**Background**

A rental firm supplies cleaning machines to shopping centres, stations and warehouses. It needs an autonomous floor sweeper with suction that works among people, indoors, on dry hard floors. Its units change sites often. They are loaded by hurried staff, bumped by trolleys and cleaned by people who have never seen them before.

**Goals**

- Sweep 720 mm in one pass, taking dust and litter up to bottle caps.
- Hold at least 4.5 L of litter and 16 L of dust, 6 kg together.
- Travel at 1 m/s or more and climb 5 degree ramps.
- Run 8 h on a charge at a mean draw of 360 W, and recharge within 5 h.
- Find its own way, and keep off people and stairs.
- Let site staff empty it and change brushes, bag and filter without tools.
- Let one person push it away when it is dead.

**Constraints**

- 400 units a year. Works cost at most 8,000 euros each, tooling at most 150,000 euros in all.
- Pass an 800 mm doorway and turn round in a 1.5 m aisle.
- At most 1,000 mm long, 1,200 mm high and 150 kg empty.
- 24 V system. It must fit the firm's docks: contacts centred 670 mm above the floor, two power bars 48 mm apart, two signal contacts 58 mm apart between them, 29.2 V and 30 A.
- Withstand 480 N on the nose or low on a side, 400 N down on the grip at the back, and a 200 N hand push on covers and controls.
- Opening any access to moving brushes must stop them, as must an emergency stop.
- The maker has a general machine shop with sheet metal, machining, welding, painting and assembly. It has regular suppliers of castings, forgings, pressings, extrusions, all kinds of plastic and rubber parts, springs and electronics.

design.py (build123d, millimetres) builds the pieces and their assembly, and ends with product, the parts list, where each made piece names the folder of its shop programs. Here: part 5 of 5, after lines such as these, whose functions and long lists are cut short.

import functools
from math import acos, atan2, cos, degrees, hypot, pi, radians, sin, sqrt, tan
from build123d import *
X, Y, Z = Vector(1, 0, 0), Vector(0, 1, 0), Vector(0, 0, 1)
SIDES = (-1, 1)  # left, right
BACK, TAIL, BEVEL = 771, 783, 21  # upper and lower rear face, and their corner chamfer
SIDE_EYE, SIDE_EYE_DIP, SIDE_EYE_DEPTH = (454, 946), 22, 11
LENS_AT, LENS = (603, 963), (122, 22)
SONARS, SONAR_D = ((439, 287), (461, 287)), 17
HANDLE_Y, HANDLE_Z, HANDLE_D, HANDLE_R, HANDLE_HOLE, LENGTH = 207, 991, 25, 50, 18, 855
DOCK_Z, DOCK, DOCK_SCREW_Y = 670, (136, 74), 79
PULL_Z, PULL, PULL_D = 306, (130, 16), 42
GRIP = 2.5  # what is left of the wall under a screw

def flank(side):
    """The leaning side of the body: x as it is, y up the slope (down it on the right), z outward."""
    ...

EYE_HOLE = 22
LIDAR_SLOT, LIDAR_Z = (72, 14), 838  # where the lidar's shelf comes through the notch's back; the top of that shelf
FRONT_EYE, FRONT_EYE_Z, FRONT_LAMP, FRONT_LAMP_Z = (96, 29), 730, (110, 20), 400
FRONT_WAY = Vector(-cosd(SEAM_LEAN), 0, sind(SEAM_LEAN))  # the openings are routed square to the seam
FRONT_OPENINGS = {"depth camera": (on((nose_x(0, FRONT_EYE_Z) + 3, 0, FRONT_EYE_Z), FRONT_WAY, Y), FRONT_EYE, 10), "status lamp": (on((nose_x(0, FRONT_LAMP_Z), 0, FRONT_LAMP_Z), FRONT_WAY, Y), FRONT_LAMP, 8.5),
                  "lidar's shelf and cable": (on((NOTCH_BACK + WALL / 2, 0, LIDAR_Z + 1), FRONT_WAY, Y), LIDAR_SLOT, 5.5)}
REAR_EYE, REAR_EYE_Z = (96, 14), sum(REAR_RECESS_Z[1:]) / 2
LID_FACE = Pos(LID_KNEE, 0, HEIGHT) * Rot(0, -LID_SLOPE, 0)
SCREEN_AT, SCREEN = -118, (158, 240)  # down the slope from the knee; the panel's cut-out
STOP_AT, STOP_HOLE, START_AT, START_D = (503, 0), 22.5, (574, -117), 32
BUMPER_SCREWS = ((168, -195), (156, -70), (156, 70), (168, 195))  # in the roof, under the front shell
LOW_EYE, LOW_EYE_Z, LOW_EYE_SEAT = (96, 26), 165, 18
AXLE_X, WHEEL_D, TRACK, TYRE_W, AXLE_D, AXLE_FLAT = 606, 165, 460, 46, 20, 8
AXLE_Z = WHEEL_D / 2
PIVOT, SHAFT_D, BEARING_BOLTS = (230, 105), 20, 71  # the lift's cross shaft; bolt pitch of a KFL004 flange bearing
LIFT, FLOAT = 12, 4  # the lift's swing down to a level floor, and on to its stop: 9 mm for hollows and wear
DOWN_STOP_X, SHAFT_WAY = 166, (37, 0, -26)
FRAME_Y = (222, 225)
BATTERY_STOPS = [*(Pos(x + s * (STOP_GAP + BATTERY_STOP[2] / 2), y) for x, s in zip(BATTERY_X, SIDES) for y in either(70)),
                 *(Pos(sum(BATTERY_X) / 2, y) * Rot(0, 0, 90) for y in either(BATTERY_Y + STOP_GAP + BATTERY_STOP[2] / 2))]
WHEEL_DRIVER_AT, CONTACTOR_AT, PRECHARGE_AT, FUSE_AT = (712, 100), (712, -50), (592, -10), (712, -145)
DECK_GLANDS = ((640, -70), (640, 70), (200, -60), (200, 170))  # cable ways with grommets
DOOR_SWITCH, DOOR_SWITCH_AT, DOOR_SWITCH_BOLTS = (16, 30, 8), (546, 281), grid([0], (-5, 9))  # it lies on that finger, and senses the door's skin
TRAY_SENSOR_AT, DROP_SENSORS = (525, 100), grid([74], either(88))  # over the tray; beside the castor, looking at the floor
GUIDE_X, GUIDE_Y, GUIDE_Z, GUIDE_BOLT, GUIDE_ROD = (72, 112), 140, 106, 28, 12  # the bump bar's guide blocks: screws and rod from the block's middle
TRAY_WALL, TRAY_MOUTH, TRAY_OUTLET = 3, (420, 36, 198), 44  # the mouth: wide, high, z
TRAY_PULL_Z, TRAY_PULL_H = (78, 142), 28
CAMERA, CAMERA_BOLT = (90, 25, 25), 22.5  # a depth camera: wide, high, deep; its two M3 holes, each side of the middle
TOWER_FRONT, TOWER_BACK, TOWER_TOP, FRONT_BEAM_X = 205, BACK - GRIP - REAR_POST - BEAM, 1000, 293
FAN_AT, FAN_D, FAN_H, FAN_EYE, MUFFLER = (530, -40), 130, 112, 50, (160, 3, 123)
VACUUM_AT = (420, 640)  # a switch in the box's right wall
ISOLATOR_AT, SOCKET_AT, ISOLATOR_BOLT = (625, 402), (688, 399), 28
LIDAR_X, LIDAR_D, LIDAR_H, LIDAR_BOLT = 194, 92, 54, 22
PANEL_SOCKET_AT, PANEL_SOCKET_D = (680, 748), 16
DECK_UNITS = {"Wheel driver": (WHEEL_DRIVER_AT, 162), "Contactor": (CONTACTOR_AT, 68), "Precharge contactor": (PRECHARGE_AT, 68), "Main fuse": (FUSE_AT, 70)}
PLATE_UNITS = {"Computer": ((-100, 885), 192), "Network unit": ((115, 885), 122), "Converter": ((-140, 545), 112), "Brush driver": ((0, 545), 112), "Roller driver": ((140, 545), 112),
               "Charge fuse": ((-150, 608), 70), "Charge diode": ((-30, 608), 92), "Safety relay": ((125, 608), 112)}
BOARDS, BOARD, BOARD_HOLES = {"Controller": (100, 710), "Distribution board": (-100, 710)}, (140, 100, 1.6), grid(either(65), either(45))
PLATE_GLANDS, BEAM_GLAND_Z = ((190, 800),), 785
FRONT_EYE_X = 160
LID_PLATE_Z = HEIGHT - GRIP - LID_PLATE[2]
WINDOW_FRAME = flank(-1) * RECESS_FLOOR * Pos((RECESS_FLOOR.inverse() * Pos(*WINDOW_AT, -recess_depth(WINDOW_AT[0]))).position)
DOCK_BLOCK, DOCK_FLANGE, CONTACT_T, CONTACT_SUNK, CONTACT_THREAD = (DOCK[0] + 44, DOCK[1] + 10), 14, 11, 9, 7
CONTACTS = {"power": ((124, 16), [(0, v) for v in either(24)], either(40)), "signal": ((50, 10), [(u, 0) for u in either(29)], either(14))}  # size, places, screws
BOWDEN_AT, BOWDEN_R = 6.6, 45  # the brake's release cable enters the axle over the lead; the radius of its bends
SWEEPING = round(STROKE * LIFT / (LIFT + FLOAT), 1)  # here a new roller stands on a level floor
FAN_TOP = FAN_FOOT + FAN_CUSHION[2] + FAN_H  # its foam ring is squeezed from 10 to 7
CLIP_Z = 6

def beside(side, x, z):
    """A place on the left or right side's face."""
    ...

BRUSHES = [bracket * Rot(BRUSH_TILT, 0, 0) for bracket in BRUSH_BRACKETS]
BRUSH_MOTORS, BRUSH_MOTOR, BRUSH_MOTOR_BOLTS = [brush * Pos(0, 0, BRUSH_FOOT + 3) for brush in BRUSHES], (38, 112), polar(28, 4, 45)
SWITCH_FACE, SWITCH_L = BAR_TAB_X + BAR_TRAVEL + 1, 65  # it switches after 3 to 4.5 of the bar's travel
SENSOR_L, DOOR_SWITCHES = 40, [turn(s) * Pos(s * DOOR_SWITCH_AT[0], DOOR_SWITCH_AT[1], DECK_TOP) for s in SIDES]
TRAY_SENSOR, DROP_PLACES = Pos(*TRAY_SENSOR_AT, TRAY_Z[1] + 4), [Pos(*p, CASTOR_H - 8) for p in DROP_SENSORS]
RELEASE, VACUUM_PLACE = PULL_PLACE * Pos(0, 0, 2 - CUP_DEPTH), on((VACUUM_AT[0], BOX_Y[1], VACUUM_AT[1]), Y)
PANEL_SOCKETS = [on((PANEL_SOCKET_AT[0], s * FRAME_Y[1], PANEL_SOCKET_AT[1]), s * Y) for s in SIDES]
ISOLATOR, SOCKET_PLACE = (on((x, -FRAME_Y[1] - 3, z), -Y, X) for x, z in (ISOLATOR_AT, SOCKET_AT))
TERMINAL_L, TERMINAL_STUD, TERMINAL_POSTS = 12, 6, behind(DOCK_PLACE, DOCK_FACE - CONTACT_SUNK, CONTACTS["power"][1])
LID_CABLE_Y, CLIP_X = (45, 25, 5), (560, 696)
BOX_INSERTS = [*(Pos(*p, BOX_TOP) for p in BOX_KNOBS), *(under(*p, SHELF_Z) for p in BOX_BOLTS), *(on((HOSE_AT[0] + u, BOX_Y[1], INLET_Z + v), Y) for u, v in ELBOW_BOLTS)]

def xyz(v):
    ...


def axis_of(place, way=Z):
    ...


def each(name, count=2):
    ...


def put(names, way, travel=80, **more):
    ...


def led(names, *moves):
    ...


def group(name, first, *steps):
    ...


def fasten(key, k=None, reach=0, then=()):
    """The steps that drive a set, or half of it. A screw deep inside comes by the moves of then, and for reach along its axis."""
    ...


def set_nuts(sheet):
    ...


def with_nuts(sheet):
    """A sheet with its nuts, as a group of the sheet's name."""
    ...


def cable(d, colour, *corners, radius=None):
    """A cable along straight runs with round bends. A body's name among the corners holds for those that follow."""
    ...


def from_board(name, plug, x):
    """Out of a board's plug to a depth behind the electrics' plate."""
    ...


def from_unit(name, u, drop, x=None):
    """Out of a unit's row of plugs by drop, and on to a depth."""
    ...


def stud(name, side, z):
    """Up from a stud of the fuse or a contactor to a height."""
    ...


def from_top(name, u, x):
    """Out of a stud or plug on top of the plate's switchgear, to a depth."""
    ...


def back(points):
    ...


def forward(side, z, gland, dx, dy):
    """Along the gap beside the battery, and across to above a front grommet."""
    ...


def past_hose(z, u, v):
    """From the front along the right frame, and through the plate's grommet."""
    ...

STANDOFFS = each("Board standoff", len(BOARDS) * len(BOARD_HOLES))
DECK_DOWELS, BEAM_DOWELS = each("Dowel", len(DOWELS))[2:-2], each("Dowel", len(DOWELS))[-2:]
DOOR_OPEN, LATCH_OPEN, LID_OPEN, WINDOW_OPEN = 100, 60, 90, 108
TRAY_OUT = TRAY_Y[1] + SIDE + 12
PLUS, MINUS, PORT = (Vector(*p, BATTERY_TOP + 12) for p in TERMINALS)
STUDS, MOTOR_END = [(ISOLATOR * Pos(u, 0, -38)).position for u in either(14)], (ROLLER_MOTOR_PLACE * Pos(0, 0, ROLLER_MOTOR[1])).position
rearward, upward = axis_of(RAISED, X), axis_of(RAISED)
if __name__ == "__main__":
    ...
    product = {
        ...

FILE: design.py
        # Supply: battery 25.6 V, 120 Ah -> slow fuse 60 A -> isolator -> two contactors of 100 A in series. The first closes on the second's 10 ohm resistor, 2.6 A, and the second a second later.
        # Stop chain: both contacts of the stop button and both door switches go to the safety relay. It feeds the two coils and the lift's bridge, will not restart unless both mirror contacts show open,
        #   and drops out when the controller's watchdog pulses cease.
        # Motor rail, 24 V, behind the contactors: wheel driver, 2 x 30 A peak, on 10 mm2 (motors, encoders and brakes share one hybrid cable a wheel; the brakes close when the rail drops, and the T-handle
        #   opens them by two Bowden cables); by the distribution board: fan with its own driver 25 A, roller driver 15 A, brush driver 7.5 A (Hall leads run in the motor cables).
        # Logic rail, 24 V, ahead of the contactors, on 6 mm2 as the board's motor feed: converter 7.5 A; controller 5 A (safety relay and coils, lift bridge 2 A, lamps, ultrasonic heads, start button, dock signal,
        #   and the bump, drop, tray and vacuum switches, each of which is on while all is well, so that a broken lead stops the robot).
        # 12 V, 10 A from the converter: computer (cameras by USB, touch screen) and network unit (lidar, power over its data cable). CAN joins controller, computer, drivers, fan and battery.
        # Charging, 29.2 V, 30 A: dock and socket each pass an ideal diode of their own, then the 40 A fuse, to the battery's protected charge port. Neither battery nor socket can make the bare contacts live.
        "cables": [
            cable(7, "red", PLUS, PLUS + Z * 45, (480, -160, 533), (480, -160, 330), *back(stud("Main fuse", -1, 330))),
            cable(7, "red", *stud("Main fuse", 1, ISOLATOR_AT[1]), STUDS[1] + Y * 60, STUDS[1]),

            cable(7, "red", STUDS[0], STUDS[0] + Y * 85, (STUDS[0].X, -105, 352), *back(stud("Contactor", -1, 352))),
            cable(7, "red", *stud("Contactor", 1, 340), *back(stud("Precharge contactor", -1, 340))),
            cable(7, "red", *stud("Precharge contactor", 1, 340), (610, 54, 340), *back(from_unit("Wheel driver", 46, 59))),
            cable(7, "black", MINUS, MINUS + Z * 55, (405, 88, 543), (480, 88, 543), (480, 88, 300), (590, 88, 300), *back(from_unit("Wheel driver", 12, 79))),
            cable(5.5, "red", *stud("Precharge contactor", 1, 424), (722, -142, 424), *back(from_board("Distribution board", "J1", 722))),
            cable(5.5, "black", MINUS, MINUS + Z * 30, (430, -150, 518), (560, -150, 470), (706, -150, 470), *back(from_board("Distribution board", "J1", 706))),
            cable(5.5, "red", *stud("Contactor", -1, 560), (718, -75, 600), (718, -75, 700), *back(from_board("Distribution board", "J2", 718))),
            cable(8, "black", *from_board("Distribution board", "J3", 690), (690, -122, 620), (690, -85, 410), (*FAN_AT, 410), (*FAN_AT, FAN_TOP - FAN_H)),
            cable(5, "black", *from_board("Distribution board", "J4", 681), *back(from_unit("Brush driver", -28, 35, 681))),
            cable(6, "black", *from_board("Distribution board", "J5", 699), *back(from_unit("Roller driver", -28, 42, 699))),
            cable(5, "black", *from_board("Distribution board", "J6", 729), *back(from_unit("Converter", 26, 35, 729))),
            cable(4, "black", *from_board("Distribution board", "J7", 673), *back(from_board("Controller", "J1", 673))),
            cable(5, "black", *from_unit("Converter", -28, 35, 681), (681, -185, 560), (681, -185, 720), *back(from_unit("Computer", -55, 35, 681))),
            cable(4, "black", *from_unit("Converter", -18, 28, 675), (675, -195, 560), (675, -195, 770), (675, 40, 770), *back(from_unit("Network unit", -32, 28, 690))),
            cable(5, "blue", *from_unit("Computer", 55, 35, 700), *back(from_unit("Network unit", -20, 40, 700))),
            *(cable(4, "violet", *a, *back(b)) for a, b in (
                (from_board("Controller", "J11", 684), from_unit("Computer", 45, 28, 684)), (from_board("Controller", "J2", 675), from_unit("Roller driver", -16, 28, 675)),
                (from_unit("Roller driver", -6, 30), from_unit("Brush driver", 28, 30)), (from_unit("Brush driver", 18, 100) + [(615, 110, 300)], from_unit("Wheel driver", -10, 54)),
                ([*from_unit("Brush driver", -16, 80), (FAN_AT[0] + 10, FAN_AT[1], 422)], [(FAN_AT[0] + 10, FAN_AT[1], FAN_TOP - FAN_H)]),
                ([*from_unit("Wheel driver", -22, 100), (569, 122, 505)], [PORT, PORT + Z * 17]))),
            # the stop chain
            cable(4, "yellow", *from_board("Controller", "J3", 686), *back(from_top("Safety relay", -28, 686))),
            cable(4, "yellow", *from_top("Safety relay", -18, 691), (691, 78, 400), (662, -50, 378), (662, -50, 275), (CONTACTOR_AT[0] - 20, -50, 275)),
            cable(4, "yellow", *from_top("Safety relay", -8, 691), (691, 90, 390), (632, -10, 322), (632, -10, 270), (PRECHARGE_AT[0] + 24, -10, 270)),
            *(cable(3, "yellow", (switch * Pos(0, -12, DOOR_SWITCH[2])).position, (switch * Pos(0, -12, 26)).position, (540, s * 238, 300), (540, s * 238, z), (540, y, z), (685, y, z), *back(from_top("Safety relay", y - 125, 685)))
              for s, switch, y, z in zip(SIDES, DOOR_SWITCHES, (141, 160), (372, 364))),
            # wheels, and the brakes' release
            *(cable(7.5, "orange", *from_unit("Wheel driver", u, 29), (640, 100 - u, z), (640, y, z), (640, y, 150), (AXLE_X, s * 90, 130), (AXLE_X, s * 90, AXLE_Z), (AXLE_X, s * 170, AXLE_Z))
              for s, u, y, z in ((-1, -45, -70, 324), (1, -35, 70, 298))),
            *(cable(4, "black", (RELEASE * Pos(3 * s, 0, -62)).position, (647, 3 * s, PULL_Z), (647, s * 73, 246), (647, s * 73, 190), (AXLE_X, s * 115, AXLE_Z + BOWDEN_AT), (AXLE_X, s * 170, AXLE_Z + BOWDEN_AT), radius=BOWDEN_R)
              for s in SIDES),
            # the nose
            cable(6, "orange", *from_unit("Roller driver", 26, 202), *forward(1, 300, 3, 6, 0), (206, 170, 140), (200, 70, 140), (240, 60, 150), "roller deck", MOTOR_END - Y * 63, MOTOR_END),
            *(cable(5, "orange", *from_unit("Brush driver", u, 502 - z), *forward(s, z, gland, -6, 0), (194, y, 212), (182, s * 200, 222), (182, s * 232, 222), (160, s * 240, 205), (BRUSH_MOTORS[k] * Pos(0, 0, 92)).position + X * 18)
              for k, (s, u, z, gland, y) in enumerate(((-1, -4, 312, 2, -60), (1, 6, 312, 3, 170)))),
            cable(4, "black", *from_board("Controller", "J4", 708), (708, -100, 440), (660, -170, 300), *forward(-1, 300, 2, 5, 0), (205, -60, 194), "actuator", (205, -97, 194), (179, -97, 194)),
            *(cable(3.5, "grey", *from_board("Controller", plug, x), (x, s * 180, 440), (660, s * 185, 288), *forward(s, 282, gland, 0, dy), (200, y + dy, 160), (190, s * 152, 150), (190, s * 152, GUIDE_Z), (SWITCH_FACE + SWITCH_L, s * 152, GUIDE_Z))
              for s, plug, x, gland, y, dy in ((-1, "J5", 716, 2, -60, 7), (1, "J6", 716, 3, 170, -7))),
            *(cable(3, "grey", *from_board("Controller", plug, x), (x, s * 190, 430), (660, s * 192, 276), *forward(s, 270, gland, 0, 0), (200, y, 171), (sensor * Pos(0, 0, SENSOR_L + 11)).position, (sensor * Pos(0, 0, SENSOR_L)).position)
              for s, sensor, plug, x, gland, y in zip(SIDES, DROP_PLACES, ("J7", "J8"), (694, 710), (2, 3), (-60, 170))),
            cable(3, "grey", *from_board("Controller", "J9", 703), (703, 135, 318), (*TRAY_SENSOR_AT, 318), (TRAY_SENSOR * Pos(0, 0, SENSOR_L)).position),
            cable(4, "blue", *from_unit("Computer", 35, 45, 724), (724, 195, 640), (724, 195, 330), *forward(1, 324, 3, -1, 7), (199, 177, 163), (110, 112, 163), (30, 108, 165), (30, CAMERA[0] / 2, LOW_EYE_Z)),
            cable(3, "black", *from_board("Controller", "J10", 678), (678, 190, 640), (678, 195, 480), (640, 213, 400), (200, 213, 400), (150, 0, FRONT_LAMP_Z), FRONT_OPENINGS["status lamp"][0].position - FRONT_WAY * 14),
            # the tower
            cable(3, "grey", (VACUUM_PLACE * Pos(0, 0, 24)).position, (VACUUM_AT[0], FRAME_Y[0] - 10, VACUUM_AT[1]), *past_hose(VACUUM_AT[1], -4, -5)[1:], *back(from_board("Controller", "J15", 661))),
            cable(4, "blue", (FRONT_EYE_X + CAMERA[2], 0, FRONT_EYE_Z), (220, 0, FRONT_EYE_Z), (250, 0, BEAM_GLAND_Z), (341, 0, BEAM_GLAND_Z), *past_hose(BEAM_GLAND_Z, 4, -4), (712, 60, 785), *back(from_unit("Computer", 25, 32, 712))),
            cable(5, "blue", (LIDAR_X + LIDAR_D / 2, 0, LIDAR_Z + 3), (341, 0, LIDAR_Z + 3), *past_hose(LIDAR_Z + 3, -3, 3), *back(from_unit("Network unit", 20, 34))),
            cable(4, "blue", (BACK - 36, 0, REAR_EYE_Z), (705, 0, REAR_EYE_Z), *back(from_unit("Computer", 15, 28, 705))),
            # a side panel's leads hang in a loop, and end in one plug on the frame
            *(run for s, u, plug, socket in zip(SIDES, (-45, 5), ("J12", "J16"), PANEL_SOCKETS) for x, z in [PANEL_SOCKET_AT]
              for eye in [(beside(s, *SIDE_EYE) * Pos(0, 0, -SIDE_EYE_DEPTH) * Rot(-s * SIDE_EYE_DIP, 0, 0) * Pos(EYE_HOLE / 2, 0, -18)).position] for run in (
                cable(4, "blue", eye, eye + X * 60, (x - 30, s * 241, 830), (x - 30, s * 241, 590), (x, s * 241, 590), (x, s * 241, z - 10)),
                cable(3, "black", (beside(s, *LENS_AT) * Pos(44, 0, -6)).position, (647, s * 246, 962), (x - 30, s * 246, 590), (x, s * 246, 590), (x, s * 246, z - 10)),
                cable(3, "grey", *((beside(s, *p) * Pos(0, 0, depth)).position for p, depth in ((SONARS[0], -16), (SONARS[0], -34), (SONARS[1], -34), (SONARS[1], -16)))),
                cable(3, "grey", (beside(s, *SONARS[1]) * Pos(4, 0, -16)).position, (465, s * 236, 287), (465, s * 236, 560), (x, s * 236, 560), (x, s * 236, z - 10)),
                cable(4, "blue", (socket * Pos(0, 0, -14)).position + Z * 3, (x, s * 192, z + 3), (718, s * 178, 762), *back(from_unit("Computer", u, 55, 718))),
                cable(4, "grey", (socket * Pos(0, 0, -14)).position - Z * 3, (x, s * 190, z - 3), (692, s * 168, 759), *back(from_board("Controller", plug, 692))))),
            # charging
            cable(5.5, "red", (TERMINAL_POSTS[1] * Pos(0, 0, TERMINAL_L + 2)).position - Y * 4, (747, -28, DOCK_Z), (708, -28, DOCK_Z), *back(from_top("Charge diode", 24, 708))),
            cable(5.5, "red", (SOCKET_PLACE * Pos(5, 0, -22)).position, (SOCKET_AT[0] + 5, -170, SOCKET_AT[1]), (729, -30, 420), *back(from_top("Charge diode", 0, 729))),
            cable(5.5, "red", *from_top("Charge diode", -24, 707), *back(from_top("Charge fuse", 15, 707))),
            cable(5.5, "red", *from_top("Charge fuse", -15, 697), (697, -172, 452), (640, -172, 452), (540, -185, 510), (370, -185, 520), (370, PORT.Y, 520), PORT - X * 5),
            *(cable(5.5, "black", *start, (600, y, 440), (520, y, 450 + y), (PORT.X + 5, y, 450 + y), PORT + X * 5) for y, start in (
                (70, [(TERMINAL_POSTS[0] * Pos(0, 0, TERMINAL_L + 2)).position + Y * 4, (747, 28, DOCK_Z - 4), (706, 28, DOCK_Z - 4), (726, 60, 440)]),
                (62, [(SOCKET_PLACE * Pos(-5, 0, -22)).position, (SOCKET_AT[0] - 5, -180, SOCKET_AT[1]), (676, 30, 394)]))),
            *(cable(3, "grey", (BACK - GRIP - DOCK_FLANGE - 4, y, DOCK_Z), (722, y, DOCK_Z), *back(from_board("Controller", "J13", 704)))
              for _, places, screws in [CONTACTS["signal"]] for u, _ in places for y in [u + screws[1]]),
            # between the clips on the lid and on the hinge beam hangs a loop, for the lid's swing
            *(cable(d, colour, "lid", *start, (535, y, LID_PLATE_Z - CLIP_Z), (590, y, LID_PLATE_Z - CLIP_Z), "frame", (590, y, 972), (642, y, 972), (642, y, 930), (674, y, 930), (674, y, TOWER_TOP - CLIP_Z),
                    (x, y, TOWER_TOP - CLIP_Z), (x, y, 900), *back(end))
              for y, (d, colour, start, x, end) in zip(LID_CABLE_Y, (
                (5, "blue", [(LID_FACE * Pos(SCREEN_AT + SCREEN[0] / 2 - 1, 45, -9)).position, (450, 45, 1030)], 716, from_unit("Computer", -25, 40, 708)),
                (4, "yellow", [(STOP_AT[0], 10.5, 1012), (STOP_AT[0], 25, 1012)], 714, from_top("Safety relay", 4, 698)),
                (3, "black", [(START_AT[0] - START_D / 2, START_AT[1], 1030), (480, START_AT[1], 1030), (480, -30, 1030), (522, -30, 1030)], 722, from_board("Controller", "J14", 722))))),
        ],
        "order": [
            {"put": ["Deck-1"]}, *set_nuts("Deck-1"),
            *(step for name in (*each("Lift hanger"), "Nose bridge-1") for step in (with_nuts(name), put(f"@{name.lower()}", -Z, 200))),
            put([*each("Chute wing"), "Apron-1", *each("Skirt stay", 4)], -Z, 200), put("Tray guide-1", -Z, 200), *(led(name, -Z * 5, -X * 60) for name in each("Actuator lug")),
            put(["Hose spigot-1", "Release bracket-1", *each("Battery stop", len(BATTERY_STOPS))], Z, 20), put(DECK_DOWELS, Z, 20),
            put(each("Grommet", len(DECK_GLANDS)), Z, 20), put(each("Stud grommet"), -X, 20), put("Tray gasket-1", -Z, 200), put("Sealing lip-1", -X, 80),
            put(each("Drop sensor"), -Z, 60), put("Tray sensor-1", Z, 20), put(each("Switch nut", 5)[2:], Z, 40), put(each("Door switch"), Z, 20), *fasten("door switches"),
            put(["Castor plate-1", "Castor fork-1", "Castor wheel-1"], -Z, 140), *fasten("castor"),
            put("Stop nut-1", -Z, 140), *fasten("down stop"),
            *(step for n in (1, 2) for step in (group(f"guide {n}", f"Guide block-{n}", put(f"Bump switch-{n}", X), put(f"Switch nut-{n}", -X, 30)), put(f"@guide {n}", -Z, 140))),
            *fasten("guide blocks"),
            put(each("Guide rod"), -X, 70),
            put(each("Large washer"), X, 20), *fasten("guide rods"),
            led(["Lift actuator-1", "Lift actuator rod-1"], X * 130, -Z * 250), put("Clevis pin-1", -Y, 25), put("E-clip-1", -Z, 15),
            group("low camera", "Low camera bracket-1", *set_nuts("Low camera bracket-1"), put("Depth camera-1", -X, 40), *fasten("low camera")), put("@low camera", -X, 120), *fasten("low camera bracket"),
            *(group(f"{kind} end", f"Bearing housing-{n}", *(put([f"Bearing outer ring-{m}", f"Bearing inner ring-{m}"], way, 40) for m in (2 * n - 1, 2 * n)), put(f"Circlip-{n}", way, 20),
                    put(f"{kind.title()} spindle-1", way), put(f"Roller plug-{n}", way, 60), put(pin, rearward)) for n, kind, way, pin in ((1, "drive", -Y, "Spring pin-1"), (2, "idler", Y, "Idler pin-1"))),
            group("idler plate", "Idler plate-1", put("@idler end", Y, 30), *fasten("bearing housings", 1), put("Large washer-4", -Y, 20), *fasten("spindles", 1)),
            *map(with_nuts, ("Hood-1", "Baffle-1", "Idler cheek-1")),
            group("roller deck", "Drive cheek-1", *set_nuts("Drive cheek-1"), *(put(name, -Y, 80) for name in ("@hood-1", "@baffle-1", "Cross shaft-1")), put("Lift lever-2", -Y, 430), put("Lift lever-1", -Y, 170), put("@idler cheek-1", -Y, 70), put(each("Dowel"), -Y, 20),
                  put("Front flap-1", -rearward, 20), put("Clamp strip-1", -rearward, 20), put("Rear flap-1", rearward, 20), put("Clamp strip-2", rearward, 20), *fasten("flaps"),
                  put("Sealing lip-2", upward, 60),
                  led("@drive end", -Y * 40, -upward * 140), *fasten("bearing housings", 0), put("Key-1", rearward, 20), put("Roller pulley-1", Y, 40), put("Large washer-3", Y, 20), *fasten("spindles", 0),
                  led(["Roller motor-1", "Roller motor shaft-1"], -Y * 40, upward * 80), *fasten("roller motor"), put("Motor pulley-1", Y, 40), *fasten("motor pulley"),
                  {"put": ["Belt-1"], "in_place": "wound"},  # it goes on together with the motor's pulley
                  put("Belt guard-1", Y, 50), *fasten("belt guard"),
                  put("Roller brush-1", -Y, 500), put("@idler plate", -Y, 90), put("Knob-3", -Y, 15)),
            {**led("@roller deck", SHAFT_WAY, -Z * 260), "turn": {"at": [PIVOT[0], 0, PIVOT[1]], "axis": xyz(Y), "angle": LIFT + FLOAT}},
            *(put([f"Flange bearing-{n}", f"Flange bearing insert-{n}"], Y * s, 60) for n, s in enumerate(SIDES, 1)), *fasten("flange bearings"), *fasten("bearing collars"),
            led("Clevis pin-2", -Y * 25, -X * 25, -Z * 220), put("E-clip-2", -Z, 15), led("Deck spring-1", Y * 30, -Z * 25, -X * 180),
            put("Tray bay-1", -Z, 240), *fasten("tray bay"),
            *(step for k, s in enumerate(SIDES) for n in [k + 1] for step in (
                group(f"wheel {n}", f"Wheel bracket-{n}", put(f"Axle block-{n}", Y * -s, 100), *fasten("axle blocks", k), put([f"Hub motor stator-{n}", f"Hub motor rotor-{n}", f"Tyre-{n}"], Y * s),
                      put(f"Axle cap-{n}", -Z, 90), *fasten("axle caps", k)),
                put(f"@wheel {n}", -Z, 250))),
            *fasten("wheel brackets", reach=240),
            group("tray", "Tray-1", put("Tray pull-1", -Y, 20), *fasten("tray pull"),
                  *(led(f"{name}-{n}", Y * 60, Z * (TRAY_MOUTH[2] - z), -X * 70) for n, z in enumerate(TRAY_PULL_Z, 1) for name in ("Sealing washer", "Nut M4"))), put("@tray", -Y, TRAY_OUT),
            *(step for k, s in enumerate(SIDES) for n, up in [(k + 1, axis_of(BRUSHES[k]))] for step in (
                group(f"brush {n}", f"Brush bracket-{n}", put([f"Brush gearmotor-{n}", f"Brush gearmotor shaft-{n}"], up, 120), *fasten("brush motors", k), put(f"Brush hub-{n}", -up, 30), *fasten("brush hubs", k),
                      *fasten("brush dogs", k)),
                put(f"@brush {n}", Y * s, 180))),
            *fasten("brush brackets"),
            put(each("Bump spring"), -X, 40), group("bump bar", "Bump bar-1", *(put(f"Bar trim-{n}", (-1, s, 0), 30) for n, s in enumerate(SIDES, 1))), put("@bump bar", -X, 140), *fasten("bump bar"),
            put([f"{name}-1" for name in DECK_UNITS], Z, 280), *fasten("deck units"),
            put("Pull cup-1", X, 40), put(["Release sleeve-1", "Release handle-1"], X, 100), led("Release nut-1", -X * 65, Z * 60),
            put(each("Battery mat"), Z, 20), *fasten("tie rods", reach=10), put("Battery-1", Z, 300), put(each("Battery bar"), Z, 30), put(each("Nut M5", 7)[3:], Z, 30),
            group("bag box", "Bag box-1", *(put(f"Insert-{n}", axis_of(place), 10) for n, place in enumerate(BOX_INSERTS, 1)), put("Elbow gasket-1", Y, 20), put("Elbow-1", Y, 40), *fasten("elbow"), put("Vacuum switch-1", Y, 20)),
            group("switch box", "Switch box-1", put("Charging socket-1", -Y, 90), put("Socket nut-1", Y, 30), put("Window catch-1", axis_of(WINDOW_FRAME, Y + Z), 50)),
            group("window", "Window-1", put([*each("Window lug"), "Striker-1"], axis_of(WINDOW_FRAME, -Z), 20)),
            group("electrics plate", "Electrics plate-1", *set_nuts("Electrics plate-1"), put(STANDOFFS, -X, 20)), with_nuts("Shelf-1"), with_nuts("Right frame-1"),
            group("fan", "Muffler plate-1", put(["Fan cushion-1", "Muffler-1"], Z, 20), put("Muffler foam-1", Z, 130), put(["Fan-1", "Fan impeller-1"], Z, 130), put("Fan gasket-1", Z, 20)),
            group("tower", "Left frame-1", *set_nuts("Left frame-1"), put("@shelf-1", Y, 20), put("@electrics plate", Y, 20), put("@right frame-1", Y, 40), put(["Front beam-1", "Nose strap-1"], -X, 130),
                  put(["Top beam-1", "Middle beam-1"], X, 20), put(each("Handle bush"), X, 20), put("Hinge beam-1", Z, 50), led(each("Plate grommet", len(PLATE_GLANDS)), X * 20, Z * 40, X * 110), put(f"Grommet-{len(DECK_GLANDS) + 1}", X, 20),
                  put(each("Cable clip", 6)[3:], -Z, 20), put(BEAM_DOWELS, Z, 20), put(each("Beam grommet"), -X, 20),
                  *(step for n, s in enumerate(SIDES, 1) for step in (put([f"Stud grommet-{n + 2}", f"Stud grommet-{n + 4}"], Y * -s, 20), put(f"Panel socket-{n}", Y * s, 30), put(f"Panel socket nut-{n}", Y * -s, 20))),
                  put([f"{name}-1" for name in PLATE_UNITS], X, 150), *fasten("plate units"), *fasten("plate switchgear"), led([f"{name}-1" for name in BOARDS], X * 70, Z * 130, X * 60), *fasten("boards"),
                  *fasten("fan studs"), put("@bag box", Z, 480), *fasten("bag box"), put("@fan", -Z, 350), put(each("Nut M5", 3), -Z, 20),
                  led("Hose clip-2", -Z * 100, Y * 110), put("Hose-1", -Z, 620), put("Hose clip-1", -Z, 40),
                  put("Front camera bracket-1", -X, 210), *fasten("front camera bracket"), put("Depth camera-2", Z, 50), *fasten("front camera")),
            put("@tower", Z, 300), *fasten("tower"),
            *fasten("hem posts"), put("Rubber spacer-5", -Y, 20), put("Rubber spacer-6", Y, 20), put(each("Rubber spacer", len(BUMPER_SCREWS)), Z, 15),
            put("Bumper-1", -X, 220), *fasten("bumper roof"), *fasten("bumper hem"),
            *fasten("notch posts"), *fasten("foot posts"), put(each("Rubber washer", 4), -X, 20),
            group("front shell", "Front shell-1", put("Status lamp-1", FRONT_WAY, 50)), put("@front shell", -X, 400), *fasten("front shell"),
            group("lidar", "Lidar shelf-1", put("Lidar-1", Z, 20), *fasten("lidar")), led("@lidar", Z * 3, -X * 360), *fasten("lidar shelf", then=(-Z * 10, X * 30, Y * 330)),
            *fasten("skirt posts"),
            *(step for k, (s, side) in enumerate(zip(SIDES, ("Left", "Right"))) for n in [k + 1] for step in (
                group(f"door {n}", f"{side} door-1", put(f"Door pocket-{n}", Y * -s, 40), put([f"Door hinge-{n}", f"Door hinge leaf-{n}"], Y * -s, 40), put(f"Keeper-{n}", Y * s, 40),
                      put([f"Rivet-{2 * n - 1}", f"Rivet-{2 * n}"], Y * -s, 20), put([f"Door flap-{n}", *([] if k else ["Tray keeper-1"])], Y * -s, 40)),
                led(f"@door {n}", X * 2, Y * s * 120), *fasten("door hinges", k, 50, (-Z * 230,)),
                group(f"skirt {n}", f"{side} skirt-1", put(f"Skirt pocket-{n}", Y * -s, 80), put([f"Latch base-{n}", f"Latch lever-{n}"], Y * s, 40), put([f"Rivet-{2 * n + 3}", f"Rivet-{2 * n + 4}"], Y * -s, 20)),
                put(f"@skirt {n}", Y * s, 150))),
            *fasten("skirts"),
            *(put(f"{name}-{n}", -axis_of(brush), 20) for n, brush in enumerate(BRUSHES, 1) for name in ("Side brush", "Knob")),
            put("@switch box", -Y, 60), *fasten("switch box"), put(["Isolator-1", "Isolator knob-1"], -Y, 110), *fasten("isolator"),
            put("@window", axis_of(WINDOW_FRAME), 40), put("Window rod-1", axis_of(WINDOW_FRAME, X), 160),
            *(step for key in ("low posts", "waist posts", "high posts", "cover posts", "rear posts", "dock posts", "cap posts") for step in fasten(key)),
            group("upper rear", "Upper rear cover-1", put("Rear camera-1", X, 60), put(each("Rear cover stud"), -X, 50)), put("@upper rear", X, 80), put(each("Handle collar"), X, 20),
            group("handle", "Handle-1", put(each("Handle plug"), -X, 30)), put("@handle", X, 30), *fasten("handle", None, 130, (Z * 80,)),
            group("contacts", "Contact block-1", put([*each("Power contact"), *each("Signal contact")], X, 20), *fasten("contacts"), put(each("Terminal post"), -X, 30), *fasten("terminals")),
            put("@contacts", X, 40), *fasten("contact block"),
            group("lower rear", "Lower rear cover-1", put(each("Apron stud"), -X, 50)),
            put("@lower rear", X, 120), *fasten("lower rear cover"), *fasten("cover on block"),
            *(step for k, (s, side) in enumerate(zip(SIDES, ("Left", "Right"))) for n, out in [(k + 1, axis_of(flank(s)))] for step in (
                group(f"cover {n}", f"{side} side cover-1", put([f"Low cover stud-{n}", f"High cover stud-{n}"], Y * -s, 40)), put(f"@cover {n}", Y * s, 120),
                group(f"panel {n}", f"{side} side panel-1", put([f"Light lens-{n}", f"Ultrasonic head-{2 * n - 1}", f"Ultrasonic head-{2 * n}"], out, 30), put(f"Light strip-{n}", -out, 40),
                      put(f"Side camera-{n}", out.rotate(Axis.X, -s * SIDE_EYE_DIP), 50), put(f"Panel boss-{n}", Y * -s, 40), put(f"Lid buffer-{n}", Z, 20)),
                put(f"@panel {n}", Y * s, 120))),
            *fasten("side covers"), *fasten("side panels"), *fasten("panel bosses"),
            group("filter", "Filter-1", put("Filter seal-1", -Z, 15)), put("@filter", Z, 480), led("Dust bag-1", -Y * 10, Z * 430),
            group("box lid", "Box lid-1", put("Box gasket-1", -Z, 20)), put("@box lid", Z, 110), put(each("Box knob"), Z, 20),
            group("lid plate", "Lid plate-1", put(each("Clinch stud", 4), Z, 20), put(each("Cable clip", 3), -Z, 20)),
            group("lid", "Lid-1", put("@lid plate", -Z, 110), put(["Touch screen-1", "Lid pull-1"], axis_of(LID_FACE), 60), put(["Start button-1", "Stop collar-1"], Z, 40), put(["Stop switch-1", "Stop button-1"], Z, 60), put("Stop switch nut-1", -Z, 110),
                  *(put([f"Lid hinge-{n}", f"Lid hinge arm-{n}"], -Z, 110) for n in (1, 2)), put(each("Lock nut M4", 4), -Z, 20)),
            put("@lid", Z, 130), *fasten("lid hinges"), put(each("Rubber washer", 6)[4:], X, 20), put("Top cap-1", Z, 60), *fasten("top cap"),
        ],
        "show": [
            {"move": {"lift": SWEEPING}, "seconds": 0.8},
            {"light": True, "move": {"roll": 700, "left brush": 1440, "right brush": 1440, "roller": 4320, "fan": 7200}, "seconds": 3, "steady": True},
            {"move": {"lift": 0, "left latch": LATCH_OPEN}, "seconds": 0.8},
            {"move": {"left door": DOOR_OPEN, "lid": LID_OPEN}, "seconds": 1},
            {"move": {"tray": TRAY_OUT / 2}, "seconds": 0.9},
        ],
        "spec": {"size": [LENGTH, None, None], "grams": 132000, "volts": 24, "watts": 360, "run_hours": 8,
                 "loads": [{"on": "Handle-1", "newtons": 400, "way": xyz(-Z), "at": [LENGTH - HANDLE_D / 2, 0, HANDLE_Z]}, {"on": "Bump bar-1", "newtons": 480, "way": xyz(X)}]},
    }
